We want a robot vacuum with a roller mop for our home range: vacuum and mop in one pass, for people with hard floors, some carpet and low furniture. The body should stay under 390 mm across and 105 mm high (loose bristles don't count), and weigh under 6 kg. It runs on 14.4 V and is rated at 65 W. At that rating I want 45 minutes on a charge, at 0.25 m/s or better. It should hold 200 ml of dust and 90 ml of clean water, with the dirty water kept apart. Customers complain about the strip left along the skirting, so the mop has to wipe at least 8 mm beyond the body's side. On carpet it must sit 12 mm clear of the floor. Door sills of 20 mm shouldn't stop it, stairs mustn't catch it out, and it has to find its way in the dark. Owners must be able to clean everything that gets dirty without tools.

The dock is already designed, so fit these. Charging pads: 42 mm either side of the centreline, 77 mm up at the rear. Water filling: on the centreline, 80 mm up. Dirty water out: on the centreline, 32 mm up. Dust goes out through a 36.5 x 25 mm opening underneath, centred 45 mm left of the centreline and 147 mm ahead of the rearmost point. The appliance has to pass IEC 60335-2-2.

We'll sell 200,000 a year. Our contract maker is a plastics moulder with hand assembly benches. Their moulds can have straight slides, but no unscrewing or collapsing cores, and they want modules they can test before final assembly.

## Design

**What the brief turns into**

- Weight is taken as 5.3 kg, or 52 N.
- Driving: roller drag is about 7 N (9 N on the floor at friction 0.8) and rolling on carpet about 5 N. The mop is up on carpet, so the two never quite meet; added together to be safe, they make 12 N, or 6 N a wheel. The floor load and friction are estimates to be tested.
- Abuse: the robot is set down hard on one wheel, at twice its weight: 104 N.
- Dust, water, fan and mop all compete for the space between and behind the wheels.

**Three layout choices**

| Question | Chosen | Rejected, and why |
|---|---|---|
| Seeing in the dark under 105 mm | Lidar behind a slot in the bumper, camera above it | A turret needs some 20 mm above the 93 mm lid: 113 mm |
| Wiping past the side | The roller slides out 50 mm | A fixed roller 89 mm behind the axle. Even in a 390 mm body the half-chord there is √(195² − 89²) = 173 mm, 22 mm short of the side |
| Wheel motor | Ahead of the tyre, on the suspension arm | In line with the axle, inboard. Its 32 mm would run into the tank on the right and the fan on the left |

**Fitting a lifting, sliding mop under the lid**

The roller is 44 mm across, and its hood tops out at 48 mm. A 15 mm lift takes the hood to 63 mm. The saddle above it may be only 2 mm thick there, so it is die-cast zinc, with rack, rod eyes and motor seat in one piece. It runs on two 6 mm rods. Hoses and leads roll in two layers above it, below the 87.6 mm ceiling.

A folded steel angle stiffens the long hood. Water leaves through 32 nozzles of 0.5 mm. A stainless scraper wrings the pile into a trough, and a pump takes the dirty water to a removable rear box. The planetary motor sits inside the roller's left end. The right end runs in a removable cap.

Two pairs of magnets hold the trough under the hood. Screws would keep the owner out of it, and its plug is too small to clean it through. With the mop slid out, the trough's last 24 mm stand clear of the skirt, and the owner pulls it down by them. Even brim-full it weighs less than 1 N. The magnets are glued in; the lacquer they need against the wet isn't in the model yet.

**Wheels that fall, and a lever for sills**

Each gearbox is also the suspension arm, pivoted 57 mm ahead of the axle; 26° of swing drops the wheel 25 mm. The arm spring (0.8 mm wire, 48 coils, 48 mm free) is stretched 25 mm at 0.6 N/mm: 15 N. Acting 38 mm above the pivot, it gives 15 × 38/57 = 10 N at the tyre.

A 20 mm sill is higher than the caster's 14 mm radius, so the caster can't roll up it. When a sill lifts the nose and the arm falls, a cam in the wheel housing keeps a lever level and lowers a small toothed wheel from its well. A 60:16 belt gives that 20 mm wheel nearly the tyre's rim speed.

At 104 N on the tyre's inner edge, 20 mm from the ball bearing, the axle is stressed most at its 4 mm neck: 104 × 20 × 7.8 / 19.3 / 6.28 = 134 MPa, against a yield of at least 190 MPa for stainless 303.

**What each drive needs and gets**

Spur stages are taken at 90% each. Needs are estimates.

| Axis | Needs | Gets |
|---|---|---|
| Drive wheel | 6 N × 37 mm = 0.22 N m | 10 mN m × 53.7 × 0.73 = 0.39 N m at 78 rpm |
| Main brush | carpet drag, to be tested | 9 mN m × 8 × 0.81 = 0.058 N m at 1,300 rpm |
| Side brush | bristle drag, to be tested | 1.6 mN m × 25.7 × 0.73 = 0.03 N m at 199 rpm |
| Roller | 7 N × 22 mm = 0.15 N m, plus scraper | 0.25 N m at 200 rpm |
| Mop lift | about 8 N of weight | 18 N |
| Mop slide | about 10 N with the roller down | 18 N |
| Brush lift | about 3 N × 11 mm = 0.03 N m | 0.1 N m |

The side brush needs no lift motor. When its spindle reverses, a felt pad holds the sleeve back and a cam raises the brush 5 mm.

**Keeping weight on the caster**

Mop, water and fan sit mostly behind the axle. Two 4 mm steel plates (0.14 kg) and a 6 mm nose plate (0.16 kg) counter them. The caster's load with a full rear box is still to be worked out.

**Materials and processes at 200,000 a year**

| Pieces | Material | Process, and what it asks |
|---|---|---|
| Chassis | PC-ABS V0 | Injection moulding; straight slides for rod lugs and brush pivots |
| Shell, lid, bumper, covers, hood, dirty-water box | PC-ABS | Injection moulding; draft, slides at side openings |
| Gear cases and lids, wheel housings, levers, caster fork | PA6-GF30 | Injection moulding; stiff shaft seats |
| Gears, wheel hubs, pulleys | Acetal | Injection moulding |
| Motor pinions | 42CrMo4 | Metal injection moulding |
| Axles, side spindle | Stainless 303 | Turning, milled flats |
| Pivot pins, caster stem | C10C | Cold heading |
| Saddle, sensor shelf | Zinc | Die casting |
| Tyres, climbing wheels, brush blades | TPU | Moulded over their cores |
| Bin, tank, windows | PC | Injection moulding |
| Brush and roller cores | ABS | Cut from extruded tube |
| Mop frame, scraper | Stainless 304 | Blanking; the frame is folded |
| Gaskets, fan pads, muffler | Foam | Die cutting |

Bought in: motors, fan, pumps, valves, bearings, battery, optics, filter, roller pile and bristles.

**Leads that move**

Each wheel's lead hangs in a bow that straightens as the arm drops. The mop's hoses and leads run from a comb on the chassis into U-shaped loops, whose bends travel half of the 50 mm stroke.

**Building it and cleaning it**

Wheel, brush and roller modules are built and run on the bench. The chassis then takes ballast, floor sensors, caster, brush and wheel modules. Next come saddle, rods and mop carriage, then tank, pumps, fan, side drive, optics and board. Shell and bumper follow, then battery and bottom covers.

The owner lifts off the magnetic lid to reach the bin, and pulls out the dirty-water box. The roller, the mop's trough, both brushes and the brush guard come off by hand. The battery is behind the screwed bottom cover, which carries no leads.

**Check against the brief**

| Target | Verdict |
|---|---|
| 390 mm across, 105 mm high | Met: 351 × 353 × 95 mm, and 368 mm wide with the mop out |
| 6 kg | Met: 5.3 kg |
| 14.4 V, 65 W | To be tested. The ratings of what runs while cleaning add up to about 88 W, but the main brush's 10 W is shaft power, so the draw is higher. The controller must turn the fan down, to below 27 W when everything else works at full load; the suction left has to be measured |
| 45 minutes | To be tested: 57.6 Wh / 65 W = 53 minutes nominal |
| 0.25 m/s | Met: 0.30 m/s at rated load |
| 200 ml dust | Met: about 225 ml after filter and lid grips |
| 90 ml water, dirty water apart | Met: about 108 ml below the overflow; the dirty-water box holds about 150 ml |
| Mop 8 mm past the side | Met: 9.5 mm at full roller diameter |
| Mop 12 mm clear on carpet | Met: 15 mm |
| 20 mm sills | To be tested; the least certain claim here. First work out the tyres' push once the rear wheel takes weight |
| Stairs, darkness | To be tested: five cliff sensors, lidar, lit camera. The rear edge has no cliff sensor and needs one |
| Cleaning without tools | Missed: bin, filter, box, brushes, roller and the mop's trough come out by hand, but the caster is pressed in and needs a pull-out stem. The drain hose and pump are shut in, and need a rinse cycle. Whether the trough's magnets keep its lip on the pile has to be tested |
| Dock positions | Met: pads 42 mm out and 77 mm up, filling 80 mm and drain 32 mm up, dust port 36.5 × 25 mm, 45 mm left and 147 mm ahead of the rear. The bin's own hole is only 30 × 17 mm, to be widened if it empties badly |
| IEC 60335-2-2 | To be tested |
| Straight slides, testable modules | Modules met: wheels, brush and roller run on the bench. Slides open: the brush blade's helical dovetail channels are undercut, and must be shown to strip from straight slides or be redrawn |

Weak spots I accept:

- The lidar can't see behind, so the robot must turn to map there.
- 0.3 kg is dead ballast.
- No joint has a brake; shorted windings slow the robot, and only gear friction holds it.

One I don't accept is a swap of like plugs on the main board. On the fan's plug the brush motor would get battery current without its limit and could overheat. Like plugs are therefore bought coded, with rib and groove in a different place on each, so that each fits only its own socket.

design.py (build123d, millimetres) builds the pieces and their assembly, and ends with product, the parts list, where each made piece names the folder of its shop programs. Its other words: bodies: what moves as one, the first standing still; joins: how the copies of a body hold; joints: a tree, each at 0 in the pose drawn; stops: copies that meet at the end of a range; couples: gears, screws, belts and cables; followers: pushed along until they touch; rolls: how it runs on the floor; springs: their two ends; cables: drawn only; order: each copy with the way it comes from, and how far; show: about six seconds of the product at work; along: threaded on before the wire is fixed; bends: pressed aside as the other moves; yearly: how many are made in a year; spec: the ratings, loads, sizes and flows of such a product; drives: what moves each axis; tools: tool points with their payload. Part 1 of 5:

FILE: design.py
"""Round robot vacuum with a roller mop. x is its right, y forward, z up."""

import functools
import math

from build123d import *


WALL, MAIN_WALL, DRAFT = 2, 3, 0.6
PILOT, CLEAR, BOSS = 2.3, 3.2, 6.4  # for 2.9 thread-forming screws
SMALL_PILOT, SMALL_CLEAR, SMALL_BOSS = 1.7, 2.4, 5  # for 2.2 thread-forming screws
METAL_PILOT = 1.95  # for the same in die castings
SEAT_2, SEAT_3 = 1.98, 2.97  # press seats for 2 and 3 steel pins
SEAT_4, SEAT_5 = 3.91, 4.91  # for the plastic cartridges of 4 and 5 valves
LEAD_IN = 0.4
SMALL_BARB, LARGE_BARB = 3.2, 4  # for silicone hoses of 4 x 2.5 and 5 x 3

# Shell, lid and bumper
SKIRT_R, SKIRT_Z, SKIRT_END = 174.5, 22, -4
FRONT_R, FRONT_SEAM = 165.5, 48
TOP_Z, LID_Z, CEILING_Z, LEDGE_Z = 93, 90.5, 87.6, 85.5
LID_R, LID_REAR, LID_REAR_R = 162, -95, 290
BUTTON_AT, BUTTON_ARM, BUTTON_W, MIC_R = (0, 98), 37, 10.5, 30
BUTTON_ANGLES = (30, 150, 270)
BUMPER_R, BUMPER_Z, BUMPER_TOP, BUMPER_END, BUMPER_TRAVEL = 175.5, 24, 95, 2, 3
SLOT_X, SLOT_Y, SLOT_Z, CAMERA_X, CAMERA_TOP = (-115, 101), 71, (42, 62), 44, 83  # the lidar's slot runs on round the left side to SLOT_Y
EDGE_Y, EDGE_Z = (12.5, 57), (33, 66.5)
NOTCH_TOP, NOTCH_HALF = 46, (31, 19)
GRILLE_Z, GRILLE_PITCH, GRILLE_W = 29.5, 4.6, 2.4
GRILLE_LEFT = (10, ((-25.8, -18.6), (-33.4, -26.8), (-38.6, -34.4), (-42.2, -39.6)))
GRILLE_RIGHT = (8, ((-33.2, -26.3), (-38.6, -34.6), (-42.8, -40.2)))
DOCK_X, DOCK_Z = 66, (67, 87)
STRIP_ANGLES, STRIP_R, TAB_ANGLES = (2, 28, 60, 80, 100, 140, 175), 171.3, (65, 129)
GUIDE_ANGLES, GUIDE_R, GUIDE_Z, GUIDE_PLAY = (30, 65, 90, 115, 150), 149, 88, 0.9  # the middle post guides the bumper, the others give it play to swing
FLAG_AT = [(-54, 141), (54, 141)]
MAGNET_AT = [(-100, 92), (100, 88), (25, 35)]
SHELL_SCREWS, SHELL_SEAT = [(-84, 122), (84, 122), (-122, -96), (122, -96), (-44, -146), (44, -146)], 80
CRESCENT_HOOKS, CATCH_Z = [(-106, -106), (0, -146), (106, -106)], 84
BUTTON_HOOKS, BUTTON_TRAVEL, BUTTON_CUP = [(17, 107.8, 0), (-17, 107.8, 180), (0, 78.5, 270)], 1.2, 87
KEY_BOARD, KEY_BOARD_Z, KEY_SCREWS, KEY_PLUG_X = (-31, 31, 63, 117), 79, [(-14, 86), (14, 86)], -7
KEY_HEIGHT, MIC_HEIGHT = 4.3, 1.25

# Chassis and underside
FLOOR_Z, FLAT_R, DECK_Z, DECK_TOP, REAR_R = 10, 148, 24, 27.4, 171.4
WELL_X, WELL_Y = (101, 151), (-41, 64)
BAY_X, BAY_Y = 98.5, (-4.5, 69.8)
MOP_Y, MOP_LEFT, ROOF_Z, ROOF_TOP = (-118.5, -50), -138, 64, 67.4
BATTERY_X, BATTERY_Y, BATTERY_Z = 64, (73.6, 103), (13, 55)
PORCH_X, PORCH_Y, PORCH_Z = 74, 104, 42
CASTER_AT, CASTER_R, CASTER_TRAIL, CASTER_WHEEL = (0, 132), 24.5, 11, 14
REAR_WHEEL_AT, REAR_WHEEL_R, REAR_WHEEL_Z = (-75, -137), 7.5, 12.3  # clear of the floor until the robot rears up at a sill
PORT = (-63, -26.5, -40, -15)
CARPET_AT = (50, 125)
CLIFFS, CLIFF_Z = [(-46, 150.5, 17), (46, 150.5, -17), (-137.5, 78, 60), (137.5, 78, -60), (-150, -53, 109)], 21.5
COVER_SCREWS = [(64.5, 127), (-36, 137.5), (106, 72), (-106, 72), (157.5, -13), (-157.5, -13), (141, -32), (-141, -32)]
CORNER_SCREWS, COVER_SEAM = [(146.3, 69.2), (-146.3, 69.2)], [(130, -44), (146, -44), (146, -38), (172, -38)]
REAR_SCREWS, CATCH_SCREWS = [(104, -127.5), (-104, -127.5)], [(-18.5, -154.5), (18.5, -154.5)]
DECK_RIBS = [((-66, 103.6), (-118, 103.6), 47), ((-104, 103.6), (-104, 126.5), 46), ((-118, 77), (-118, 103.6), 47),
             ((-99, -120), (-99, -137), 60), ((99, -120), (99, -137), 60), ((-140, -66), (-155.6, -66), 60), ((-140, -78), (-150, -78), 60)]  # from, to, top
BALLAST_T, BALLAST_SCREWS, NOSE_T, NOSE_SCREWS = 4, [(-75, 112), (-111, 94)], 6, [(-25, 111.5), (25, 111.5)]  # counterweights that keep the caster loaded
SOCKET, SOCKET_SCREW = (35, 45, 76, 92), (30, 84)  # the battery's

# Gears as (teeth, module, profile shift), and the layers of a gearbox above its floor
PINION, BRUSH_PINION, MOP_PINION = (12, 0.6, 0.3), (18, 0.6, 0.3), (12, 0.8, 0.3)
FIRST, SECOND = ((42, 0.6, -0.3), (12, 0.6, 0.3)), ((48, 0.6, -0.3), (12, 0.8, 0.3))
WHEEL_GEAR, SIDE_GEAR, BRUSH_GEAR = (46, 0.8, -0.3), (22, 0.8, -0.3), (36, 0.8, -0.3)
LOW, MIDDLE, HIGH, CASE_H, CASE_TOP, PIN_TOP, MOTOR_SINK = (2.4, 7.4), (7.8, 11.2), (11.6, 14.6), 15, 16.8, 16, 4.5

# Wheel modules; places on the arm are (forward, up) from the axle
WHEEL_R, TYRE_W, TREAD_BLOCKS, RIM_R, GEARBOX_X = 37, 22, 16, 31, 126.5
ARM_PIVOT, ARM_POST, SPRING_POST, DROP = (57, 2), (47, 40), (-30, 40), 26
POST_COLLAR, POST_COLLAR_TOP, POST_RIB, POST_RIB_WAY, POST_RIB_TOP = 6.8, 17.2, (1.5, 3.4), 15, 19.8  # at the root of the arm's stop post
LEVER_REACH, LEVER_SLANT, LEVER_SWING, LEVER_Z, LEVER_POSTS = 49, -17.7, 28, (20.5, 23.4), ((26, 12), (36, 29.5))
PULLEY_TEETH, BELT_Z, LEVER_WHEEL_R, LEVER_WHEEL_Z = (60, 16), (17.3, 20.3), 10, (11.8, 16.5)  # GT2; the climbing wheel's rim keeps pace with the tyre
DROP_CAM_R, DROP_CAM_START, DROP_TRIP = 72, 165.5, 19  # about the arm's pivot: where the switch's lever rides, and the swing at which it runs off
HOUSING_SCREWS, HOUSING_SEAT = [(116, 70.5), (130, 70.5), (157.5, -2)], 35
AXLE = dict(start=-17.4, hub=-5.2, gear=2.2, journal=9, pin=17.85, clip=22.2, end=24.1, flat=2.2, gear_flat=2.1)

# Main brush; places are (y, z)
BRUSH_AT, BRUSH_R, BRUSH_X, BRUSH_TWIST, BRUSH_CORE = (41, 20.5), 20, (-67, 82), 240, 22
BLADE_X, ROW_ANGLES, BRUSH_FLOAT, BRUSH_TILT = (-62, 77), (70, 110, 250, 290), (-3, 10), 11  # let down, it lies on the floor by its weight, with the bristles 2 in
BRUSH_PIVOT, BRUSH_LEFT, APRON_Z, THROAT_Y = (3, 32), -77.5, 12, 18
MOUTH, GUARD_LATCHES, GUARD_PEGS = (-68, 83, 25, 58), (50, -64), [(-25, 7), (28, 7)]
GUARD_WINDOW, HAIRPIN_Y, HAIRPIN_Z, HAIRPIN_FACE, HAIRPIN_BARB = 19, (4.5, 11.5), (6.2, 23.5), 4.7, 0.8  # the latches' tabs show in the windows
GUARD_LUG, LIP_Z, SOCKET_HEX = (88.5, 93), (0.8, 5.7), 7.12
CRANK_AT, CRANK_R, CRANK_START, CRANK_SWING, CRANK_X = (86, 38.25), 11, 204, (-26, 72), -80.5

# Side brush
SIDE_AT, SIDE_BOX_Z, SIDE_LIFT, SIDE_CAM, SIDE_TURN = (112, 112), 51, 5, 90, -20
SIDE_SCREWS, SIDE_PIN_Z, ARM_Z, PRONGS, TUFT_ROOT = [(128, 93), (96, 127.5), (73.5, 75)], 34.3, 15.5, [(19.5, 24.5), (14.5, 19)], 5

# Mop
ROLLER_AT, ROLLER_R, ROLLER_X, ROLLER_CORE = (-89, 22), 22, (-129, 139), 35
HOOD_X, HOOD_Y, HOOD_TOP, TROUGH_Z = (-135, 139), (-116, -52), 48, (9, 27.6)
MOP_LIFT, MOP_PRESS, MOP_STROKE, ROD_D = 15, 1.5, 50, 6
FRAME_X, FRAME_Y, FRAME_Z, FRAME_T = (-121, 129), (-113.6, -77), (18, 46.4), 1.2
FRAME_STAKES = [(x, -103) for x in (-105, -45, 45, 113)]
SADDLE_X, SADDLE_Z, ROD_Y, ROD_Z = (-54, 50), (63, 65), (-85, -107), 71
LIFT_PINS, LIFT_AT, SLIDE_AT, RACK_Z = [(-44, -58), (40, -58)], (-68.5, 70), 20, 68
BUSH_FLOAT = 0.15  # each way, along the roller
RACK_SCREWS, RACK_FOOT, FEED_AT, DRAIN_AT = [(6.5, -60.5), (12.5, -60.5)], 3.4, (-42, -72), (-27, -57.9)
LOOP_Z, DRAIN_Z, COMB_X, COMB_Y, FORK_Y = 80.2, 84.9, -8, (-123, -129.5), -76.5  # the two layers in which hoses and leads roll, and their guides
SCRAPER_SCREWS, SCRAPER_Z = [(x, -64.8) for x in (-115, -30, 50, 118)], 30
TROUGH_MAGNETS, NOZZLES, NOZZLE_PITCH = [(-100, -57), (100, -57)], 32, 7.8
SLEEVE_START, SLEEVE_END, SLEEVE_EARS = -132.8, -72, (90, 0)

# Air and water
BIN_X, BIN_Y, BIN_Z, FILTER = (-65, 40), (-46.5, 8), (32, 88), (-40, 2, 40, 81)
INLET, FAN_AT, FAN_R, FAN_X = (-26, 26, 35.2, 43), (-17, 57), 29, -71
FAN_ANGLES, DUCT_SCREWS, EXHAUST_SCREWS = (90, 225, 315), [(-63, -56), (-60, -9.75)], [(-85, -75.5), (-132, -75.5)]
TANK_X, TANK_Y, TANK_Z, TANK_SCREWS, TANK_PORTS = (44, 90), (-46.5, 11), (29.5, 85), [(94.5, -38), (94.5, -14)], (60, 68, 82)
OVERFLOW_AT, FAN_PAD, FAN_PAD_X, FAN_CAP = (64, -10.7), 14, -80.5, 7.3
BOX_X, BOX_Y, BOX_Z, BOX_INLET = 61, -121.8, (26, 61.2), (-30, -137)
BOX_MAGNET, BOX_VALVE_Z, SCOOP_Y, SCOOP_TOP, REFILL_Z = (-20, -151), 32, -164, 35.5, 80
PUMP_AT, WINDOW_SCREWS, CONTACT_ANGLE = [(-83, -135), (83, -135)], [(-13, -163), (13, -163)], 14
EAR_Z = (74, 76.2)  # the ears of what is screwed on the tunnel's roof

# Electronics
BOARD, BOARD_Z, BOARD_SCREWS = (-98, 68, 60, 115), 66, [(-92, 109), (-60, 75), (52, 77), (60, 110.5)]
LIDAR_AT, SHELF_Z, SHELF_SCREWS, LIDAR_SCREWS, CAMERA_SCREWS = (0, 137), 62, [(-42, 124), (42, 124)], [(-27, 126), (27, 126)], [(-31, 149), (31, 149)]
EDGE_ANGLE, EDGE_SCREW, SPEAKER, HOME_SCREW = 11.5, (160, 7.5), (156, 163, -42, -20), (-61, -96)
HOME_Z, HOMING_X, HOMING_Y, GEARMOTOR_L = 70.5, 6.5, -169.8, 28.5
LEAF_Z, LEAF_T, LEAF_ROOT, LEAF_ARM, LEAF_BEND, LEAF_R = 34, 0.4, 9, 38.5, 2.5, 2
MODULE, HEAT_SINK = (-79, -49, 81, 105), (-88, -34, 80, 104)
PLUG_Z = BOARD_Z + 4  # the main board's sockets, coded so that each takes only its own plug: place on its edge, and the way the mouth looks
PLUGS = {**{name: (x, BOARD[2], 270) for name, x in (("fan", -29), ("brush", -15.5), ("roller", -6.3), ("lift", 4.5), ("slide", 17.4), ("dock", 29), ("battery", 40.5), ("pumps", 52.3), ("speaker", 61))},
         **{name: (x, BOARD[3], 90) for name, x in (("side brush", 50), ("right floor", 39), ("edge", 27), ("lidar", -31), ("camera", -43), ("front left", -55), ("keys", -71))},
         "rear": (BOARD[1], 74.6, 0), "brush lift": (BOARD[0], 89.6, 180), "left floor": (BOARD[0], 100.6, 180)}
WHEEL_PLUGS = {"right wheel": (63.5, 94), "left wheel": (-93.5, 72.5)}  # these two are plugged from above


# ---------------------------------------------------------------- sketches and features

def polar(r, angle, about=(0, 0)):
    return (about[0] + r * math.cos(math.radians(angle)), about[1] + r * math.sin(math.radians(angle)))


def bearing_to(a, b):
    return math.degrees(math.atan2(b[1] - a[1], b[0] - a[0]))


def rect(x0, x1, y0, y1, r=0):
    with BuildSketch() as s, Locations(((x0 + x1) / 2, (y0 + y1) / 2)):
        RectangleRounded(abs(x1 - x0), abs(y1 - y0), r) if r else Rectangle(abs(x1 - x0), abs(y1 - y0))
    return s.sketch


def discs(d, *places):
    with BuildSketch() as s, Locations(*(places or [(0, 0)])):
        Circle(d / 2)
    return s.sketch


def outline(*corners):
    """A polygon through (x, y) or (x, y, corner radius)."""
    with BuildSketch() as s:
        Polygon(*[c[:2] for c in corners], align=None)
        for x, y, r in (c for c in corners if len(c) == 3 and c[2]):
            fillet(s.vertices().sort_by_distance((x, y, 0))[0], r)
    return s.sketch


def wrap(*circles):
    """The outline of a band stretched round circles (x, y, r)."""
    reach = lambda c, a: c[0] * math.cos(a) + c[1] * math.sin(a) + c[2]
    seen = [max(circles, key=lambda c: reach(c, k * math.pi / 720)) for k in range(1440)]
    rim = [c for c, before in zip(seen, seen[-1:] + seen) if c != before]
    pairs = list(zip(rim, rim[1:] + rim[:1]))
    ways = [bearing_to(a, b) - math.degrees(math.acos((a[2] - b[2]) / math.dist(a[:2], b[:2]))) for a, b in pairs]
    with BuildSketch() as s:
        with BuildLine():
            for (a, b), before, way in zip(pairs, ways[-1:] + ways, ways):
                ThreePointArc(polar(a[2], before, a), polar(a[2], before + (way - before) % 360 / 2, a), polar(a[2], way, a))
                Line(polar(a[2], way, a), polar(b[2], way, b))
        make_face()
    return s.sketch


def slot(a, b, w):
    return wrap((*a, w / 2), (*b, w / 2))


def sector(r0, r1, a0, a1, about=(0, 0)):
    with BuildSketch() as s:
        with BuildLine():
            for r in (r0, r1):
                ThreePointArc(*[polar(r, a, about) for a in (a0, (a0 + a1) / 2, a1)])
            for a in (a0, a1):
                Line(polar(r0, a, about), polar(r1, a, about))
        make_face()
    return s.sketch


def d_shape(d, across):
    """A round of d with one flat toward +y."""
    return discs(d) & rect(-d, d, -d, across - d / 2)


def two_flats(d, across):
    return discs(d) & rect(-d, d, -across / 2, across / 2)


def spot(x, y, turn=0):
    return Location((x, y, 0), turn)


def faces_of(sketches):
    return [f for s in (sketches if isinstance(sketches, list) else [sketches]) for f in s.faces()]


def prisms(sketches, z0, z1, lean=DRAFT, on=Plane.XY):
    """Each face of the sketches, extruded from z0 to z1 above the plane and drafted to narrow toward z1 (to widen, if lean is negative)."""
    made = []
    for face in faces_of(sketches):
        with BuildPart() as p:
            extrude(Pos(0, 0, z0) * face, abs(z1 - z0), dir=(0, 0, z1 - z0))
            if lean:
                draft(p.faces().sort_by(Axis.Z)[1:-1], Plane.XY.offset(z0), lean if z1 > z0 else -lean)
        made.append(on.location * p.solid())
    return made


def pad(sketches, z0, z1, lean=DRAFT, on=Plane.XY):
    add(prisms(sketches, z0, z1, lean, on))


def pocket(sketches, z0, z1, lean=DRAFT, on=Plane.XY):
    add(prisms(sketches, z0, z1, lean, on), mode=Mode.SUBTRACT)


def trim(sketch, z0, z1, lean=0, on=Plane.XY):
    add(prisms(sketch, z0, z1, lean, on), mode=Mode.INTERSECT)


def turned(*profile, at=(0, 0), seam=200):
    """A profile of (r, z) or (r, z, corner radius), revolved about the upright through at."""
    with BuildPart() as p:
        revolve(Plane.XZ.rotated((0, 0, seam)) * outline(*profile).face(), Axis.Z)
    return Pos(*at) * p.solid()


def pilots(places, z0, z1, d=PILOT):
    """Blind screw holes from z0 toward z1, each with a lead-in; a deep one tapers beyond the screw."""
    way, depth = math.copysign(1, z1 - z0), abs(z1 - z0)
    end = [(d / 2, z0 + 4 * d * way), (d / 2 - 0.25, z1)] if depth > 4.8 * d else [(d / 2, z1)]
    hole = turned((0, z0), (d / 2 + 0.3, z0), (d / 2, z0 + 0.4 * way), *end, (0, z1))
    add([Pos(*at) * hole for at in places], mode=Mode.SUBTRACT)


def lead_in(d, places, z, way, on=Plane.XY):
    """Chamfers the mouths at z of bores of d that run on that way."""
    add([on.location * turned((0, z), (d / 2 + LEAD_IN, z), (d / 2 - LEAD_IN, z + 2 * LEAD_IN * way), (0, z + 2 * LEAD_IN * way), at=at) for at in places], mode=Mode.SUBTRACT)


def barb(d, at, z0, z1):
    """A hose end from z0 to its tip at z1, with one ridge that strips out of the mould."""
    way = math.copysign(1, z1 - z0)
    return turned((0, z0), (d / 2 + 0.05, z0), (d / 2, z1 - 2.4 * way), (d / 2 + 0.2, z1 - 2 * way), (d / 2 - 0.15, z1), (0, z1), at=at)


def waisted(d, places, z0, z1):
    """Through bores that are d at the middle, and drafted toward both mouths."""
    mouth = d / 2 + abs(z1 - z0) / 2 * math.tan(math.radians(0.7))
    add([turned((0, z0), (mouth, z0), (d / 2, (z0 + z1) / 2), (mouth, z1), (0, z1), at=at) for at in places], mode=Mode.SUBTRACT)


def towers(places, z0, z1, base):
    """Screw towers from z0 up to z1, cored from the underside at base."""
    lean = math.tan(math.radians(DRAFT))
    for at in places:
        add(turned((0, z0), (3.7 + (z1 - z0) * lean, z0), (3.7, z1), (0, z1), at=at))
    pocket(discs(4.4 + 2 * (z1 - 11 - base) * lean, *places), base, z1 - 11)
    pilots(places, z1, z1 - 9.5)


SIDE, FRONT = Plane.YZ, Plane.XZ  # sketched as (y, z) along +x, and as (x, z) along -y


def radial(angle):
    """An upright plane that looks outward at that angle."""
    return Plane((0, 0, 0), x_dir=(*polar(1, angle + 90), 0), z_dir=(*polar(1, angle), 0))


def mirrored(part):
    with BuildPart() as p:
        add(part)
        mirror(about=Plane.YZ, mode=Mode.REPLACE)
    return p.part


# ---------------------------------------------------------------- shell, lid and bumper

BUMPER_AT = (0, BUMPER_TRAVEL)
GUIDES = [polar(GUIDE_R, a) for a in GUIDE_ANGLES]
STRIP_SCREWS = [polar(STRIP_R, a, BUMPER_AT) for a in STRIP_ANGLES]
MICS = [polar(MIC_R, a, BUTTON_AT) for a in BUTTON_ANGLES]
MIC_SEAT = KEY_BOARD_Z + 1.6 + MIC_HEIGHT + 1
BUMPER_SWING = round(math.degrees(BUMPER_TRAVEL / (GUIDES[0][0] - GUIDES[-1][0])), 2)  # one side right in, the other right out


def skirt_plan(inset):
    """The rear half in plan, with its two rounded front corners."""
    with BuildSketch() as s:
        Circle(SKIRT_R - inset)
        add(rect(-200, 200, SKIRT_END - inset, 200), mode=Mode.SUBTRACT)
        fillet(s.vertices().group_by(Axis.Y)[-1], 8 - inset)
    return s.sketch


def skirt_body(inset, z0, crown):
    with BuildPart() as p:
        pad(skirt_plan(inset), z0, TOP_Z + 1)
        add(turned((0, z0 - 1), (180, z0 - 1), *crown), mode=Mode.INTERSECT)
    return p.part


def front_body(y0, *profile):
    with BuildPart() as p:
        add(turned(*profile, seam=270))
        trim(rect(-200, 200, y0, 200), 0, 100)
    return p.part


def grille(rows, columns):
    return [slot((a + GRILLE_W / 2, z), (b - GRILLE_W / 2, z), GRILLE_W) for a, b in columns for z in (GRILLE_Z + k * GRILLE_PITCH for k in range(rows))]


def three_arms(length, width):
    with BuildSketch() as s:
        for a in BUTTON_ANGLES:
            add(slot(BUTTON_AT, polar(length - width / 2, a, BUTTON_AT), width))
        fillet(s.vertices().sort_by_distance((*BUTTON_AT, 0))[:3], 16 - width / 2)
    return s.sketch


def bin_mouth(grow):
    return rect(BIN_X[0] - grow, BIN_X[1] + grow, BIN_Y[0] - grow, BIN_Y[1] + grow, 5.5 + grow)


@functools.cache
def make_shell():
    with BuildPart() as p:
        # skirt with its bevelled rim, and the lower front ledge that the bumper rides on
        add(skirt_body(0, SKIRT_Z, [(180, 80), (173.2, 89.6, 3), (163, TOP_Z), (LID_R + 0.4, TOP_Z), (LID_R + 0.3, LID_Z), (0, LID_Z)]))
        pocket(outline((-58, 96), (-53, TOP_Z + 0.1), (-32, LID_Z + 0.3, 40), (5, LID_Z + 0.3), (5, 96)), 158.5, 180, 0, SIDE)
        pocket(outline((-58, 96), (-53, TOP_Z + 0.1), (-32, LID_Z + 0.3, 40), (5, LID_Z + 0.3), (5, 96)), -180, -158.5, 0, SIDE)
        pocket(rect(-158.5, 158.5, -58, 0), LID_Z, 96, 0)
        add(front_body(SKIRT_END - 1.5, (0, FRONT_SEAM), (FRONT_R, FRONT_SEAM), (FRONT_R - 0.4, LEDGE_Z, 1.5), (157.4, LEDGE_Z), (157, LID_Z), (0, LID_Z)))
        add(skirt_body(2.8, SKIRT_Z, [(180, 77), (171, 87.1, 2), (160, CEILING_Z), (0, CEILING_Z)]), mode=Mode.SUBTRACT)
        add(front_body(SKIRT_END - 4, (0, SKIRT_Z), (FRONT_R + 1, SKIRT_Z), (FRONT_R + 0.7, FRONT_SEAM), (FRONT_R - WALL, FRONT_SEAM), (FRONT_R - WALL - 0.4, LEDGE_Z - WALL), (155.4, LEDGE_Z - WALL), (155, CEILING_Z), (0, CEILING_Z)), mode=Mode.SUBTRACT)
        # pockets and posts for the bumper's guides
        pad([discs(37, at) & discs(312.4) for at in GUIDES], CEILING_Z + 0.5, LEDGE_Z - WALL, 1)
        pocket(discs(33, *GUIDES), LID_Z + 1, LEDGE_Z)
        pad(discs(SMALL_BOSS, *GUIDES), LEDGE_Z - 1, GUIDE_Z, 0)
        pad(discs(SMALL_BOSS, *GUIDES), LEDGE_Z - 1, 80.5, 1)
        pilots(GUIDES, GUIDE_Z, 81.5, SMALL_PILOT)
        pocket([rect(x - 2, x + 2, y - 6.5, y + 3.5) for x, y in FLAG_AT], LEDGE_Z - 3, LID_Z, 0)
        # screw wells, magnet cups, bin mouth and button seat
        pad(discs(11.5, *SHELL_SCREWS), CEILING_Z + 1, SHELL_SEAT - WALL, 1)
        pocket(discs(7.6, *SHELL_SCREWS), LID_Z, SHELL_SEAT, 1)
        pocket(discs(CLEAR, *SHELL_SCREWS), SHELL_SEAT - 3, SHELL_SEAT + 1, 0)
        pad(discs(13.4, *MAGNET_AT), CEILING_Z + 1, 86, 1)
        pad(discs(9.4, *MAGNET_AT), 86, 83, 1)
        pocket(discs(9.6, *MAGNET_AT), LID_Z, 87.5, 1)
        pocket(discs(6.1, *MAGNET_AT), 88, 84.5, 0)
        pocket(bin_mouth(0.8), CEILING_Z - 1, LID_Z, 0)
        pad([rect(x - 5.5, x + 5.5, y - 4.5, y + 4.5) for x, y in CRESCENT_HOOKS] + [spot(*at) * rect(-3.5, 3, -4.2, 4.2) for at in BUTTON_HOOKS], CEILING_Z + 1, CATCH_Z, 1)
        pocket([rect(x - 3.8, x + 3.8, y - 2.95, y + 2.95) for x, y in CRESCENT_HOOKS] + [spot(*at) * rect(-1.8, 1.25, -2.6, 2.6) for at in BUTTON_HOOKS], LID_Z, CATCH_Z, 0.6)
        pad(discs(12.5, BUTTON_AT), CEILING_Z + 1, BUTTON_CUP - WALL, 1)
        pocket(discs(8.5, BUTTON_AT), LID_Z, BUTTON_CUP, 1)
        pad(discs(6, *MICS), CEILING_Z + 1, MIC_SEAT, 1)
        pocket(discs(4.2, BUTTON_AT), BUTTON_CUP - 3, LID_Z, 0)
        pocket(discs(2.4, *MICS), LID_Z, MIC_SEAT)
        pad(discs(SMALL_BOSS + 0.3, *KEY_SCREWS), CEILING_Z + 1, KEY_BOARD_Z + 1.6, 1)
        pilots(KEY_SCREWS, KEY_BOARD_Z + 1.6, CEILING_Z - 1, SMALL_PILOT)
        # openings: mop, dirty-water box and dock window, lidar, camera, edge sensor, side brush drive
        pocket(outline((MOP_Y[0] - 1, 20), (MOP_Y[1] - 0.5, 20), (MOP_Y[1] - 1.2, ROOF_Z - 0.5, 2), (MOP_Y[0], ROOF_Z - 0.5, 2)), 110, 180, 0, SIDE)
        pocket(outline((-DOCK_X - 0.7, 20), (DOCK_X + 0.7, 20), (DOCK_X, DOCK_Z[1], 3), (-DOCK_X, DOCK_Z[1], 3)), 155, 180, 0, FRONT)
        pocket(sector(160, 170, 37, 157), FRONT_SEAM - 1, 70, 1)
        pocket(rect(-CAMERA_X - 3, CAMERA_X + 3, 150, 175), 69, LEDGE_Z - WALL, 1)
        pocket(sector(160, 170, 3.5, 22), FRONT_SEAM - 1, 69, 1)
        pocket([sector(160, 170, 19, 25), sector(160, 170, 155, 161)], FRONT_SEAM - 1, LEDGE_Z - WALL, 1)
        # grilles
        pocket(grille(*GRILLE_RIGHT), 160, 180, 0, SIDE)
        pocket(grille(*GRILLE_LEFT), -180, -160, 0, SIDE)
    return p.part


def lid_plan(gap):
    return discs(2 * (LID_REAR_R + gap), (0, LID_REAR + LID_REAR_R))


@functools.cache
def make_lid():
    with BuildPart() as p:
        add(turned((0, LID_Z), (LID_R, LID_Z), (LID_R - 0.1, TOP_Z, 1), (0, TOP_Z), seam=270))
        trim(lid_plan(0), 80, 100)
        # the swellings that run on from the button's arms
        for a in BUTTON_ANGLES:
            add(spot(*polar(BUTTON_ARM - 4, a, BUTTON_AT), a) * swelling())
        pocket(three_arms(BUTTON_ARM + 0.4, BUTTON_W + 0.8), LID_Z - 1, TOP_Z + 3, 0)
        pad(discs(9, *MAGNET_AT), LID_Z, 87.6, 1)
        pocket(discs(6.1, *MAGNET_AT), 87, 90.6, 0)
    return p.part


def swelling():
    """A low round ridge that sinks into the lid along +x."""
    with BuildPart() as p:
        with Locations(Location((0, 0, TOP_Z + 1.1 - 14), (0, 93, 0))):
            Cylinder(14, 30, align=(Align.CENTER, Align.CENTER, Align.MIN))
        trim(rect(0.5, 26, -8, 8), TOP_Z - 0.5, 100)
    return p.part


def hook(z_root, z_catch, nose=2.4):
    """A pair of snap legs in section, with their barbs outward."""
    leg = [(1.4, z_root), (2.8, z_root), (2.8, z_catch), (3.3, z_catch), (3.3, z_catch - 0.5), (2.6, z_catch - nose), (1.55, z_catch - nose)]
    return [outline(*leg), outline(*[(-y, z) for y, z in leg])]


@functools.cache
def make_crescent():
    with BuildPart() as p:
        add(turned((0, LID_Z), (LID_R + 0.1, LID_Z), (LID_R + 0.1, TOP_Z), (0, TOP_Z), seam=90))
        pocket([lid_plan(0.4), rect(-200, 200, -54, 200)], 80, 100, 0)
        for x, y in CRESCENT_HOOKS:
            pad([Pos(y, 0) * leg for leg in hook(LID_Z, CATCH_Z - 0.02)], x - 3.5, x + 3.5, 0, SIDE)
    return p.part


def bumper_face():
    """Lidar slot and camera opening, seen from the front."""
    (left, right), (lo, hi) = SLOT_X, SLOT_Z
    r = (hi - lo) / 2 - 0.1
    camera = [(CAMERA_X, hi, 4), (CAMERA_X, CAMERA_TOP, 5), (-CAMERA_X, CAMERA_TOP, 5), (-CAMERA_X, hi, 4)]
    return outline((left, lo), (right, lo, r), (right, hi, r), *camera, (left, hi))


def slot_tail():
    """The lidar slot, seen from the left."""
    lo, hi = SLOT_Z
    r = (hi - lo) / 2 - 0.1
    return outline((SLOT_Y, lo, r), (140, lo), (140, hi), (SLOT_Y, hi, r))


def notch(grow):
    (foot, top), z = NOTCH_HALF, NOTCH_TOP + grow
    return outline((-foot - grow - 1, BUMPER_Z - 2), (foot + grow + 1, BUMPER_Z - 2), (top + grow / 2, z, 2 + grow), (-top - grow / 2, z, 2 + grow))


def behind_bumper():
    return prisms(outline((-200, 20), (BUMPER_END - 1.6, 20), (BUMPER_END, BUMPER_TOP + 0.2, 3), (BUMPER_END + 6, BUMPER_TOP + 0.2), (BUMPER_END + 6, 99), (-200, 99)), -180, 180, 0, SIDE)


def notch_bead():
    with BuildPart() as p:
        add(turned((173, BUMPER_Z + 3), (BUMPER_R - 0.1, BUMPER_Z + 3), (BUMPER_R - 0.8, 53), (172.5, 53), at=BUMPER_AT))
        trim(notch(4), 150, 190, on=radial(45))
    return p.part


@functools.cache
def make_bumper():
    """It floats: a hit from ahead pushes it straight back, and one from a side swings it about the far post."""
    with BuildPart() as p:
        add(turned((174, BUMPER_Z), (BUMPER_R, BUMPER_Z), (BUMPER_R - 0.1, 28), (174.2, 29.3), (172.5, BUMPER_TOP, 1.8), (169.4, BUMPER_TOP, 2), (160.5, GUIDE_Z - 0.2), (160, GUIDE_Z - 0.2),
                   (160, LEDGE_Z + 0.3), (161.2, LEDGE_Z + 0.3), (169.2, 92.4), (169.9, 92.4), (171.5, BUMPER_Z + 2), (173.9, BUMPER_Z + 2), at=BUMPER_AT, seam=270))
        add(behind_bumper(), mode=Mode.SUBTRACT)
        add(notch_bead())
        # ribs for the strips' screws, guide tabs and the two switch flags
        for a in STRIP_ANGLES:
            add(spot(*BUMPER_AT, a) * strip_rib())
        pilots(STRIP_SCREWS, BUMPER_Z + 2, BUMPER_Z + 8, SMALL_PILOT)
        for (x, y), a in zip(GUIDES, GUIDE_ANGLES):
            tab = wrap((x, y, 6.5), (x, y + BUMPER_TRAVEL, 6.5), (*polar(165, a, BUMPER_AT), 6), *[(u, v, 3.5) for u, v in FLAG_AT if math.dist((u, v), (x, y)) < 15])
            pad(tab & discs(321, BUMPER_AT), LEDGE_Z + 0.3, GUIDE_Z - 0.2, 0)
            half, end = SMALL_BOSS / 2 + 0.15 + GUIDE_PLAY * (a != 90), SMALL_BOSS / 2 + 0.3 * (a not in GUIDE_ANGLES[::4])
            pocket(rect(x - half, x + half, y - end, y + BUMPER_TRAVEL + end, 2.4), LEDGE_Z, GUIDE_Z, 0)
        pad([rect(x - 0.9, x + 0.9, y - 3, y + 3) for x, y in FLAG_AT], LEDGE_Z + 0.5, SHELF_Z + 1.5, 0.6)
        pocket(notch(0), 160, 190, 0, radial(45))
        pocket(bumper_face(), -190, -120, 0, FRONT)
        pocket(slot_tail(), -190, SLOT_X[0], 0, SIDE)
        pocket(rect(*EDGE_Y, *EDGE_Z, 2), 150, 190, 0, SIDE)
    return p.part


def strip_rib():
    with BuildPart() as p:
        pad(rect(168.4, 174, -2.9, 2.9, 1.5), 92.6, BUMPER_Z + 2, 0.5)
        add(turned((165, BUMPER_Z), (173.5, BUMPER_Z), (171.5, 93.5), (169.4, 93.5), (165, 90)), mode=Mode.INTERSECT)
    return p.part


def bumper_strip(a0, a1):
    with BuildPart() as p:
        pad(sector(165, 173.7, a0, a1, BUMPER_AT) - discs(336.6, (0, BUMPER_TRAVEL / 2)), BUMPER_Z, BUMPER_Z + 2, 0)
        pocket(discs(SMALL_CLEAR, *STRIP_SCREWS, *[polar(STRIP_R - 0.8, a, BUMPER_AT) for a in TAB_ANGLES]), BUMPER_Z, BUMPER_Z + 2, 0)
    return p.part


def make_long_strip():
    return bumper_strip(57, 179)


def make_short_strip():
    return bumper_strip(0.5, 33)


def make_bumper_tab():
    """A skid under the strip, about its peg."""
    with BuildPart() as p:
        pad(rect(-3.1, 4.7, -2.3, 2.3, 0.8), 0, -1.6, 2)
        pad(discs(SMALL_CLEAR - 0.05), 0, 1.8, 1)
    return p.part


def make_mic_gasket():
    with BuildPart() as p:
        pad(discs(6) - discs(2.4), 0, 1.5, 0)
    return p.part


def make_button():
    with BuildPart() as p:
        pad(three_arms(BUTTON_ARM, BUTTON_W), LID_Z + BUTTON_TRAVEL, TOP_Z + 1.4, 2)
        fillet(p.edges().group_by(Axis.Z)[-1], 1.2)
        pocket(discs(1.4, *MICS), LID_Z, TOP_Z + 2, 0)
        pocket([slot(polar(11, a, BUTTON_AT), polar(23, a, BUTTON_AT), 1.4) for a in BUTTON_ANGLES], TOP_Z + 1.1, TOP_Z + 2, 0)
        pad(discs(3.9, BUTTON_AT), TOP_Z, KEY_BOARD_Z + 1.6 + KEY_HEIGHT, 0.6)
        for at in BUTTON_HOOKS:
            add([spot(*at) * Pos(-1.7, 0) * leg for leg in prisms(hook(TOP_Z, CATCH_Z - 0.02, 1.8)[0], -2.3, 2.3, 0, FRONT)])
    return p.part


def make_leaf_spring():
    """A flat middle, and two arms that pass behind the bumper's ribs and lean on its wall."""
    back, front = (LEAF_ROOT, FRONT_R), (LEAF_ROOT - LEAF_T * math.tan(math.radians(LEAF_BEND / 2)), FRONT_R + LEAF_T)
    tip = polar(LEAF_ARM, LEAF_BEND, back)
    half = [(*back, LEAF_R + LEAF_T), (*tip, 0), (*polar(LEAF_T, LEAF_BEND + 90, tip), 0), (*front, LEAF_R)]
    with BuildPart() as p:
        pad(outline(*half, *[(-x, y, r) for x, y, r in half[::-1]]), LEAF_Z - 4, LEAF_Z + 4, 0)
        pocket(discs(SMALL_CLEAR, (-4, LEAF_Z), (4, LEAF_Z)), -170, -160, 0, FRONT)
    return p.part


def contact_plane(side):
    return radial(270 + side * CONTACT_ANGLE).offset(172.7)


def make_dock_window():
    lo, hi = DOCK_Z
    middle = (lo + hi) / 2
    with BuildPart() as p:
        pad(discs(2 * SKIRT_R - 1.1) - discs(2 * SKIRT_R - 7.1), lo, hi, 0)
        trim(outline((-DOCK_X + 0.2, lo), (DOCK_X - 0.2, lo), (DOCK_X - 0.2, hi - 0.2, 3), (-DOCK_X + 0.2, hi - 0.2, 3)), 157, 180, DRAFT, FRONT)
        for side in (-1, 1):
            pocket(rect(-17.6, 17.6, middle - 5.8, middle + 5.8, 1), 0, 3, 0, contact_plane(side))
            pocket(rect(side * 22.4, side * 26, middle - 3, middle + 3), 160, 180, DRAFT, FRONT)
        # feet, seats for the homing sensors, and the refill inlet with its funnel
        pad([outline((x - 4.2, -171.5), (x + 4.2, -171.5), (x + 3.8, -159), (x - 3.8, -159)) for x, y in WINDOW_SCREWS], *EAR_Z, 0)
        pocket(discs(CLEAR, *WINDOW_SCREWS), *EAR_Z, 0)
        pad([rect(x - 3, x + 3, REFILL_Z - 1, REFILL_Z + 5) for x in (-HOMING_X, HOMING_X)], 172, -HOMING_Y, 1, FRONT)
        add(FRONT.location * barb(SMALL_BARB + 0.2, (0, REFILL_Z), 172, 164.5))
        pocket(discs(1.5, (0, REFILL_Z)), 175, 163, 0.5, FRONT)
        add(FRONT.location * turned((0, 172.6), (0.6, 172.6), (2.6, SKIRT_R), (0, SKIRT_R), at=(0, REFILL_Z)), mode=Mode.SUBTRACT)
    return p.part


CONTACT_T, CONTACT_TAB = 0.4, -18


def contact_pad():
    return rect(-16, 17, -5.5, 5.5, 1)


def make_contact():
    """A charging pad with its solder tab bent inward."""
    x, t = CONTACT_TAB, CONTACT_T
    with BuildPart() as p:
        pad(contact_pad(), 0, t, 0)
        pad(outline((-16, t), (x, t, 3 * t), (x, -6), (x + t, -6), (x + t, 0, 2 * t), (-16, 0)), -2.5, 2.5, 0, FRONT)
    return p.part


# ---------------------------------------------------------------- chassis, covers and casters

def both_sides(places):
    return [(side * x, y) for side in (1, -1) for x, y in places]


def grown(sketch, amount):
    with BuildSketch() as s:
        add(sketch)
        offset(amount=amount, kind=Kind.INTERSECTION)
    return s.sketch


def well_corners(inner):
    return [(inner, 47), (118, 47), (123, 54), (123, WELL_Y[1]), (WELL_X[1], WELL_Y[1]), (WELL_X[1], -25.5), (129, -25.5), (129, WELL_Y[0]), (inner, WELL_Y[0])]


def fan_pad_plan(more=0):
    half = FAN_PAD / 2 + more
    return rect(-half, half, -half, half, 1 + more)


def tunnel_plan():
    """The mop's tunnel and the dirty-water box's bay behind it."""
    return (rect(MOP_LEFT - MAIN_WALL, 200, MOP_Y[0] - MAIN_WALL, MOP_Y[1] + MAIN_WALL) + rect(-BOX_X - 3.8, BOX_X + 3.8, -200, MOP_Y[0])) & discs(2 * REAR_R - 0.4)


def tunnel_rooms():
    return prisms([rect(MOP_LEFT, 200, *MOP_Y), rect(-BOX_X - 0.8, BOX_X + 0.8, -200, BOX_Y + 1)], DECK_Z - 1, ROOF_Z)


def strap_screws(motor):
    """The two screws of the strap over a small gearmotor, whose shaft runs along its plane's z."""
    return [tuple((motor * Pos(u, 0, -8)).position)[:2] for u in (-8.7, 8.7)]


SLIDE_PINION_Z = RACK_Z + MOP_PINION[1] * (MOP_PINION[0] / 2 + MOP_PINION[2])
SLIDE_MOTOR = Plane((SLIDE_AT, -120.5, SLIDE_PINION_Z), x_dir=(-1, 0, 0), z_dir=(0, 1, 0)).location
LIFT_MOTOR = Plane((-6.5, *LIFT_AT), x_dir=(0, 1, 0), z_dir=(1, 0, 0)).location
CRANK_MOTOR = Plane((CRANK_X, *CRANK_AT), x_dir=(0, 1, 0), z_dir=(1, 0, 0)).location

def motor_seat(motor, z0, pilot=SMALL_PILOT):
    """Two ribs under a small gearmotor, stops at its ends, and the bosses for its strap."""
    z = motor.position.Z
    if z - 5 > z0:
        for w in (-3, -20):
            a, b = [tuple((motor * Pos(u, 0, w)).position)[:2] for u in (-4.5, 4.5)]
            pad(slot(a, b, 1.6), z0 - 0.5, z - 5, 1)
    for w0, w1, spans in ((-GEARMOTOR_L - 1.8, -GEARMOTOR_L - 0.1, [(-4, 4)]), (0.1, 1.3, [(-6, -2.6), (2.6, 6)])):
        ends = [[(motor * Pos(u, 0, w)).position for u, w in zip(us, (w0, w1))] for us in spans]
        pad([rect(a.X, b.X, a.Y, b.Y) for a, b in ends], z0 - 0.5, z - 1.5, 1)
    pad(discs(SMALL_BOSS + 0.3, *strap_screws(motor)), z0 - 0.5, z + 5, 0.6)
    pilots(strap_screws(motor), z + 5, z - 3, pilot)


def bosses(places, z0, z1, d=BOSS, pilot=PILOT):
    """Screw bosses from the wall at z0 to their seat at z1."""
    way = math.copysign(1, z1 - z0)
    pad(discs(d + 0.2, *places), z0 - 0.5 * way, z1, 0.8)
    pilots(places, z1, z0 - 0.3 * way, pilot)


@functools.cache
def make_chassis():
    with BuildPart() as p:
        pad(discs(2 * FRONT_R) + (discs(2 * REAR_R) & rect(-200, 200, -200, -14)), DECK_Z, DECK_TOP, 0)
        # housings that rise from the deck: mop tunnel, battery bay, porch over the caster
        pad(tunnel_plan(), DECK_TOP - 1, ROOF_TOP)
        pad(rect(-BATTERY_X - 3.6, BATTERY_X + 3.6, BATTERY_Y[0] - 3.6, BATTERY_Y[1] + 3.6, 4), DECK_TOP - 1, BATTERY_Z[1] + 2.2)
        pad(rect(-PORCH_X, PORCH_X, PORCH_Y, 200) & discs(2 * FRONT_R - 0.8), DECK_TOP - 1, PORCH_Z)
        pad(sector(FRONT_R - MAIN_WALL, FRONT_R - 0.1, 50.5, 129), DECK_TOP - 1, PORCH_Z + 0.5)
        pad([sector(FRONT_R - MAIN_WALL, FRONT_R - 0.1, *span) for span in ((-3, 0.2), (25, 39.5), (128, 155), (161, 183))], DECK_TOP - 1, FRONT_SEAM - 0.3)
        pad(discs(34.6, SIDE_AT) & discs(2 * FRONT_R - 0.4), DECK_TOP - 1, FRONT_SEAM)
        pad(rect(-8, 8, FRONT_R - 2, FRONT_R), DECK_TOP - 1, PORCH_Z - 2, 0)
        add(tunnel_rooms(), mode=Mode.SUBTRACT)
        pocket(rect(-BATTERY_X - 0.6, BATTERY_X + 0.6, BATTERY_Y[0] - 0.6, BATTERY_Y[1] + 0.6, 1), DECK_Z - 1, BATTERY_Z[1] + 0.2)
        pocket(rect(MAIN_WALL - PORCH_X, PORCH_X - MAIN_WALL, PORCH_Y + MAIN_WALL, 200) & discs(2 * FRONT_R - 6), DECK_Z - 1, PORCH_Z - MAIN_WALL)
        pocket(discs(30, SIDE_AT), FRONT_SEAM + 1, DECK_Z - 1)
        # openings in the deck and the roofs
        pocket([rect(-BAY_X, BAY_X, *BAY_Y), rect(*PORT, 2), outline(*well_corners(WELL_X[0])), outline(*[(-x, y) for x, y in well_corners(WELL_X[0])])], DECK_Z - 1, DECK_TOP + 1, 0)
        pocket([discs(6, OVERFLOW_AT), *[spot(*at) * rect(-7.98, 7.98, -3.98, 3.98) for at in CLIFFS[2:]]], DECK_Z - 1, DECK_TOP, 0)
        pocket(Pos(FAN_PAD_X, FAN_AT[0]) * fan_pad_plan(0.3), DECK_TOP, DECK_TOP - 0.7, 0)
        pocket(rect(-117, -80, -96, -66, 2), ROOF_Z - 1, ROOF_Z + 0.6, 0)
        pocket(rect(SADDLE_X[0], SADDLE_X[1] + MOP_STROKE, MOP_Y[0] + 0.6, MOP_Y[1] - 0.6), ROOF_Z - 1, ROOF_TOP + 1, 0)
        pocket(rect(*SOCKET, 2), BATTERY_Z[1] - 1, BATTERY_Z[1] + 3, 0)
        pocket([rect(x - 4, x + 4, 107.5, 113.5, 2) for x in (-46, 46)], PORCH_Z - 4, PORCH_Z, 0)
        # walls between the brush bay and the wheel wells, with the brush's pivots
        for side in (-1, 1):
            wall = lambda y0, y1: rect(side * BAY_X, side * WELL_X[0], y0, y1)
            pad(wall(MOP_Y[1] + 1.5, 24), DECK_TOP, 82, 0.5)
            pad(wall(23, WELL_Y[1]), DECK_TOP, 37, 0.5)
            pad(wall(BAY_Y[0] + 0.3, BAY_Y[1] - 0.3), DECK_Z, FLOOR_Z)
        pocket(discs(3.15, BRUSH_PIVOT), -170, 170, 0, SIDE)
        # the emptying port's collar, and the ribs that carry and guide bin and tank
        pad(grown(rect(*PORT, 2), 1.6) - rect(*PORT, 2), DECK_TOP, BIN_Z[0], 1)
        pad([rect(x - 0.8, x + 0.8, BIN_Y[0] + 2, -6) for x in (-10, 30)], DECK_TOP, BIN_Z[0], 1)
        pad([rect(x - 0.8, x + 0.8, BIN_Y[0] + 2, -6) for x in (52, 82)], DECK_TOP, TANK_Z[0], 1)
        pad([rect(BIN_X[1] - 0.5, TANK_X[0] - 1.6, MOP_Y[1] + 1.5, -6), *[rect(x - 1.3, x + 1.3, MOP_Y[1] + 1.5, BIN_Y[0] + 0.5) for x in (-10, 30)]], DECK_TOP, 60)
        # ribs that stiffen the front left quarter and the corners behind the mop
        for a, b, top in DECK_RIBS:
            pad(slot(a, b, 2.6), DECK_TOP - 1, top)
        pad([sector(REAR_R - 3.4, REAR_R - 0.3, *span) for span in ((199.5, 208), (230, 234.8), (242.8, 248), (292, 297.2), (305.2, 310))], DECK_TOP - 1, ROOF_Z)
        # caster bearing and the two ribs behind the bumper spring
        pad(discs(9.4, CASTER_AT), PORCH_Z - 1, 35.3, 1)
        pad(discs(9.4, CASTER_AT), PORCH_Z - 1, PORCH_Z + 1.5, 0)
        pocket(discs(5.15, CASTER_AT), 34, 45, 0)
        lead_in(5.15, [CASTER_AT], PORCH_Z + 1.5, -1)
        pad([rect(x - 2, x + 2, FRONT_R - 6.8, FRONT_R - 2) for x in (-4, 4)], PORCH_Z - 1, LEAF_Z - 3, 1)
        pocket(discs(SMALL_PILOT, (-4, LEAF_Z), (4, LEAF_Z)), -FRONT_R - 1, -FRONT_R + 7.5, 0, FRONT)
        # lugs for the mop's guide rods, and the comb that holds the fixed ends of its hoses and leads
        for x0, x1 in ((SADDLE_X[0] - 6, SADDLE_X[0] - 2), (SADDLE_X[1] + MOP_STROKE + 2, SADDLE_X[1] + MOP_STROKE + 6)):
            pad([rect(x0, x1, y - 5.2, y + 5.2) for y in ROD_Y], ROOF_TOP - 1, ROD_Z + 5.2, 1)
        pocket(discs(ROD_D + 0.04, *[(y, ROD_Z) for y in ROD_Y]), -70, 115, 0, SIDE)
        pad(rect(COMB_X - 1.4, COMB_X + 1.4, COMB_Y[1] - 3.8, COMB_Y[0] + 4.4), ROOF_TOP - 1, CEILING_Z - 0.4)
        pocket([rect(COMB_X - 2, COMB_X + 2, y - w / 2, y + w / 2) for y, w in zip(COMB_Y, (5, 4))], CEILING_Z, LOOP_Z - 2)
        # seats for pumps, speaker and gearmotors; the dirty-water inlet
        pad(discs(25, *PUMP_AT) - discs(21.8, *PUMP_AT), DECK_TOP, DECK_TOP + 9)
        pad(grown(rect(*SPEAKER), 1.4) - grown(rect(*SPEAKER), 0.1), DECK_TOP, DECK_TOP + 3, 0)
        motor_seat(SLIDE_MOTOR, ROOF_TOP)
        motor_seat(CRANK_MOTOR, DECK_TOP)
        add(barb(SMALL_BARB + 0.2, BOX_INLET, ROOF_TOP - 1, ROOF_TOP + 5.5))
        pocket(discs(2.1, BOX_INLET), ROOF_Z - 1, ROOF_TOP + 7)
        # webs that join towers to the walls beside them; towers and bosses
        for at, way, reach, z0, z1 in [*[(at, 0, 5.5, DECK_TOP, 81.5) for at in TANK_SCREWS], (SIDE_SCREWS[0], 36, 5.6, DECK_TOP, 47), (SIDE_SCREWS[1], 53, 4.2, DECK_TOP, 42),
                                       (SIDE_SCREWS[2], 180, 7.5, DECK_TOP, 50), (BOARD_SCREWS[0], 270, 5.4, DECK_TOP, 46), (BOARD_SCREWS[3], 270, 5.4, PORCH_Z, 56)]:
            pad(spot(*at, way) * rect(0, reach, -3.6, 3.6), z0 - 1, z1)
        towers(SHELL_SCREWS[:2], DECK_TOP - 1, SHELL_SEAT - WALL, DECK_Z - 1)
        towers(SHELL_SCREWS[2:], ROOF_TOP - 1, SHELL_SEAT - WALL, ROOF_Z - 1)
        towers(SIDE_SCREWS, DECK_TOP - 1, SIDE_BOX_Z, DECK_Z - 1)
        towers(TANK_SCREWS, DECK_TOP - 1, TANK_Z[1] - WALL, DECK_Z - 1)
        towers(BOARD_SCREWS[:1], DECK_TOP - 1, BOARD_Z, DECK_Z - 1)
        towers(BOARD_SCREWS[3:], PORCH_Z - 1, BOARD_Z, PORCH_Z - 4)
        bosses(BOARD_SCREWS[1:3], BATTERY_Z[1] + 2.2, BOARD_Z)
        bosses(both_sides(HOUSING_SCREWS), DECK_TOP, HOUSING_SEAT)
        bosses([*WINDOW_SCREWS, *EXHAUST_SCREWS, DUCT_SCREWS[0]], ROOF_TOP, EAR_Z[0])
        bosses([HOME_SCREW], ROOF_TOP, HOME_Z, SMALL_BOSS, SMALL_PILOT)
        bosses([EDGE_SCREW], DECK_TOP, EDGE_Z[0], SMALL_BOSS, SMALL_PILOT)
        bosses(COVER_SCREWS[:2], PORCH_Z - MAIN_WALL, DECK_Z)
        pad(discs(BOSS, *COVER_SCREWS[2:], *REAR_SCREWS, *BALLAST_SCREWS), DECK_TOP - 1, 34, 1)
        pilots([*COVER_SCREWS[2:], *REAR_SCREWS, *BALLAST_SCREWS], DECK_Z, 32.7)
        pad(discs(SMALL_BOSS, *CORNER_SCREWS), DECK_TOP - 1, 31.5, 1)
        pilots(CORNER_SCREWS, DECK_Z, 30.2, SMALL_PILOT)
        pad(discs(BOSS, *NOSE_SCREWS), PORCH_Z - 1, PORCH_Z + 6.2, 1)
        pilots(NOSE_SCREWS, PORCH_Z - MAIN_WALL, PORCH_Z + 4.8)
        pad(discs(SMALL_BOSS, SOCKET_SCREW), BATTERY_Z[1] + 1, BATTERY_Z[1] + 6.8, 1)
        pilots([SOCKET_SCREW], BATTERY_Z[1] + 0.2, BATTERY_Z[1] + 5.6, SMALL_PILOT)
        # sockets for the front cliff sensors and the carpet sensor, each slit for its lead
        pad([spot(*at) * rect(-9.8, 9.8, -5.8, 5.8, 1.5) for at in CLIFFS[:2]], PORCH_Z - 1, DECK_Z)
        pocket([spot(*at) * (rect(-8.06, 8.06, -4.06, 4.06) + rect(-1.2, 1.2, -7, 0)) for at in CLIFFS[:2]], DECK_Z, PORCH_Z - MAIN_WALL)
        pad(discs(16, CARPET_AT), PORCH_Z - 1, 16)
        pocket(discs(12.08, CARPET_AT), 16, FLOOR_Z + 11.6)
        pocket(discs(10.4, CARPET_AT) + rect(CARPET_AT[0] - 1.2, CARPET_AT[0] + 1.2, CARPET_AT[1] - 9, CARPET_AT[1]), 16, PORCH_Z - MAIN_WALL)
        pad(discs(BOSS, *SHELF_SCREWS), PORCH_Z - 1, PORCH_Z - 10, 1)
        pilots(SHELF_SCREWS, PORCH_Z, PORCH_Z - 8.5)
        pad(discs(5.8, DUCT_SCREWS[1]), DECK_Z + 1, DECK_TOP - 10, 1)
        pilots(DUCT_SCREWS[1:], DECK_TOP, DECK_TOP - 8.5)
    return p.part


def dish(inset):
    """The underside: flat, then a cone up to the rim."""
    rim = FRONT_R + 0.7 - inset
    return turned((0, FLOOR_Z + inset), (FLAT_R - 0.3 * inset, FLOOR_Z + inset, 8), (rim - 0.04, SKIRT_Z + 0.5 * inset), (rim, DECK_Z + inset), (0, DECK_Z + inset), seam=270)


def screw_wells(places):
    pad(discs(10.6, *places), FLOOR_Z - 1, DECK_Z, 1)
    pocket(discs(7, *places), FLOOR_Z - 1, DECK_Z - WALL, 1)
    pocket(discs(CLEAR, *places), DECK_Z - 3, DECK_Z, 0)


def hull():
    """The dish with the flat rim that it has under the skirt."""
    with BuildPart() as p:
        add(dish(0))
        pad(sector(160, REAR_R, 185, 355), SKIRT_Z + 0.2, DECK_Z, 0)
    return p.part


def cliff_foot(more):
    """A cliff sensor's plan, with the ears that are caught between cover and deck."""
    return rect(-8 - more, 8 + more, -4 - more, 4 + more) + rect(-3 - more, 3 + more, -5.4 - more, 5.4 + more)


def cover_seams():
    """Stepped grooves from the wheel wells to the rim."""
    runs = [[(side * x, y) for x, y in COVER_SEAM] for side in (1, -1)]
    with BuildPart() as p:
        pad([rect(min(u, x) - 0.4, max(u, x) + 0.4, min(v, y) - 0.4, max(v, y) + 0.4) for run in runs for (u, v), (x, y) in zip(run, run[1:])], FLOOR_Z - 1, DECK_Z, 0)
        add(hull().moved(Pos(0, 0, 0.4)), mode=Mode.SUBTRACT)
    return p.part


@functools.cache
def make_bottom_cover():
    plan = rect(-200, 200, MOP_Y[1], 200) + rect(-200, MOP_LEFT, -92, 0)
    half = [(WELL_X[0] + 0.3, BAY_Y[1]), *well_corners(WELL_X[0] + 0.3), (WELL_X[0] + 0.3, BAY_Y[0])]
    opening = outline(*half, *[(-x, y) for x, y in half[::-1]])
    with BuildPart() as p:
        pad(plan, DECK_Z, FLOOR_Z - 1, 1)
        add(prisms(grown(plan, -2.6), DECK_Z + 1, FLOOR_Z, 1)[0] & dish(MAIN_WALL), mode=Mode.SUBTRACT)
        # walls round the openings
        pad([grown(opening, 2.2), grown(rect(*PORT, 2), 2.2), discs(2 * CASTER_R + 6.6, CASTER_AT)], FLOOR_Z - 1, DECK_Z)
        pad([spot(*at) * cliff_foot(1.7) for at in CLIFFS], FLOOR_Z - 1, DECK_Z)
        add(turned((0, FLOOR_Z - 1), (48.6, FLOOR_Z - 1), (48.4, FLOOR_Z + MAIN_WALL - 0.1), (36.7, 17.9), (34.6, DECK_Z), (0, DECK_Z), at=SIDE_AT, seam=45))
        pad(discs(8.4, *CORNER_SCREWS), FLOOR_Z - 1, DECK_Z, 1)
        pad(rect(-3, 32.5, -21, -5.5), FLOOR_Z, 15, 1)
        screw_wells(COVER_SCREWS)
        add(hull(), mode=Mode.INTERSECT)
        pocket([grown(opening, 0.2), rect(*PORT, 2), discs(2 * CASTER_R + 2.6, CASTER_AT)], FLOOR_Z - 1, DECK_Z + 1)
        # the side brush's recess, with a shallow dish round it for the tufts
        add(turned((0, FLOOR_Z - 1), (52.5, FLOOR_Z - 1), (35, 16), (32.6, DECK_Z - 1.2), (15, DECK_Z - 1.2), (15, DECK_Z + 0.5), (0, DECK_Z + 0.5), at=SIDE_AT, seam=45), mode=Mode.SUBTRACT)
        pocket(discs(5.2, *CORNER_SCREWS), FLOOR_Z - 1, DECK_Z - 1.5, 1)
        pocket(discs(SMALL_CLEAR, *CORNER_SCREWS), DECK_Z - 3, DECK_Z, 0)
        # sensor windows and sockets
        pocket([spot(*at) * rect(-7, 7, -3, 3) for at in CLIFFS], FLOOR_Z - 1, CLIFF_Z + 1)
        pocket([spot(*at) * cliff_foot(0.04) for at in CLIFFS], CLIFF_Z, DECK_Z + 1, 0)
        pocket(discs(10.5, CARPET_AT), FLOOR_Z - 1, FLOOR_Z + 2, 0)
        pocket(discs(12.5, CARPET_AT), 20, FLOOR_Z + 1.5)
        # finger recess behind the brush guard, label panel, service plate and seams
        pocket(outline((-19, FLOOR_Z - 1), (-19, FLOOR_Z + 0.5), (-7, 13), (-3, 13), (-3, FLOOR_Z - 1)), -1, 30.5, 0, SIDE)
        pocket([rect(-55.5, 55.5, 72.5, 102.5, 3), rect(56, 95, -14, -7.5, 2)], FLOOR_Z - 1, FLOOR_Z + 0.3, 0)
        pocket(discs(2.6, OVERFLOW_AT, (87, OVERFLOW_AT[1])), FLOOR_Z - 1, FLOOR_Z + MAIN_WALL + 1, 0)
        pocket(discs(5.6, OVERFLOW_AT), FLOOR_Z + MAIN_WALL + 1, FLOOR_Z + 1.6, 0)
        add(cover_seams(), mode=Mode.SUBTRACT)
    return p.part


REAR_AXLE_SEAT, CASTER_AXLE_SEAT = 10.1, 12.7  # the faces on which the axles' heads stop


def rear_slope(inset):
    return outline((-110, FLOOR_Z + inset), (-120, FLOOR_Z + 0.5 + inset), (-175, 21.5 + inset), (-175, 40), (-110, 40))


def rear_wheel_pod(inset):
    x, y = REAR_WHEEL_AT
    return rect(x - 11 + inset, x + 11 - inset, y - 15 + inset, y + 15 - inset, 10 - inset)


def rear_dish(inset):
    with BuildPart() as p:
        add(dish(inset) if inset else hull())
        trim(rear_slope(inset), -180, 180, 0, SIDE)
        trim(rect(-180, 180, -180, MOP_Y[0] - inset), DECK_Z + 2, 0, 1)
    return p.part


def rear_wells():
    with BuildPart() as p:
        pad(discs(9, *CATCH_SCREWS), FLOOR_Z, 21, 1)
        pad(discs(10.6, *REAR_SCREWS), FLOOR_Z, DECK_Z, 1)
        pad([rect(x - 0.9, x + 0.9, -156, BOX_Y - 0.5) for x in (-45, 45)], FLOOR_Z, BOX_Z[0], 0.6)
        add(rear_dish(0).moved(Pos(0, 0, 1)) + prisms(rect(-50, 50, -160, MOP_Y[0] - 1.2), DECK_Z, 30, 0)[0], mode=Mode.INTERSECT)
        trim(rect(-180, 180, -180, 0), 0, 30)
        pocket([rect(60, 180, -180, 0), rect(-180, -60, -180, 0)], DECK_Z, 30, 0)
    return p.part
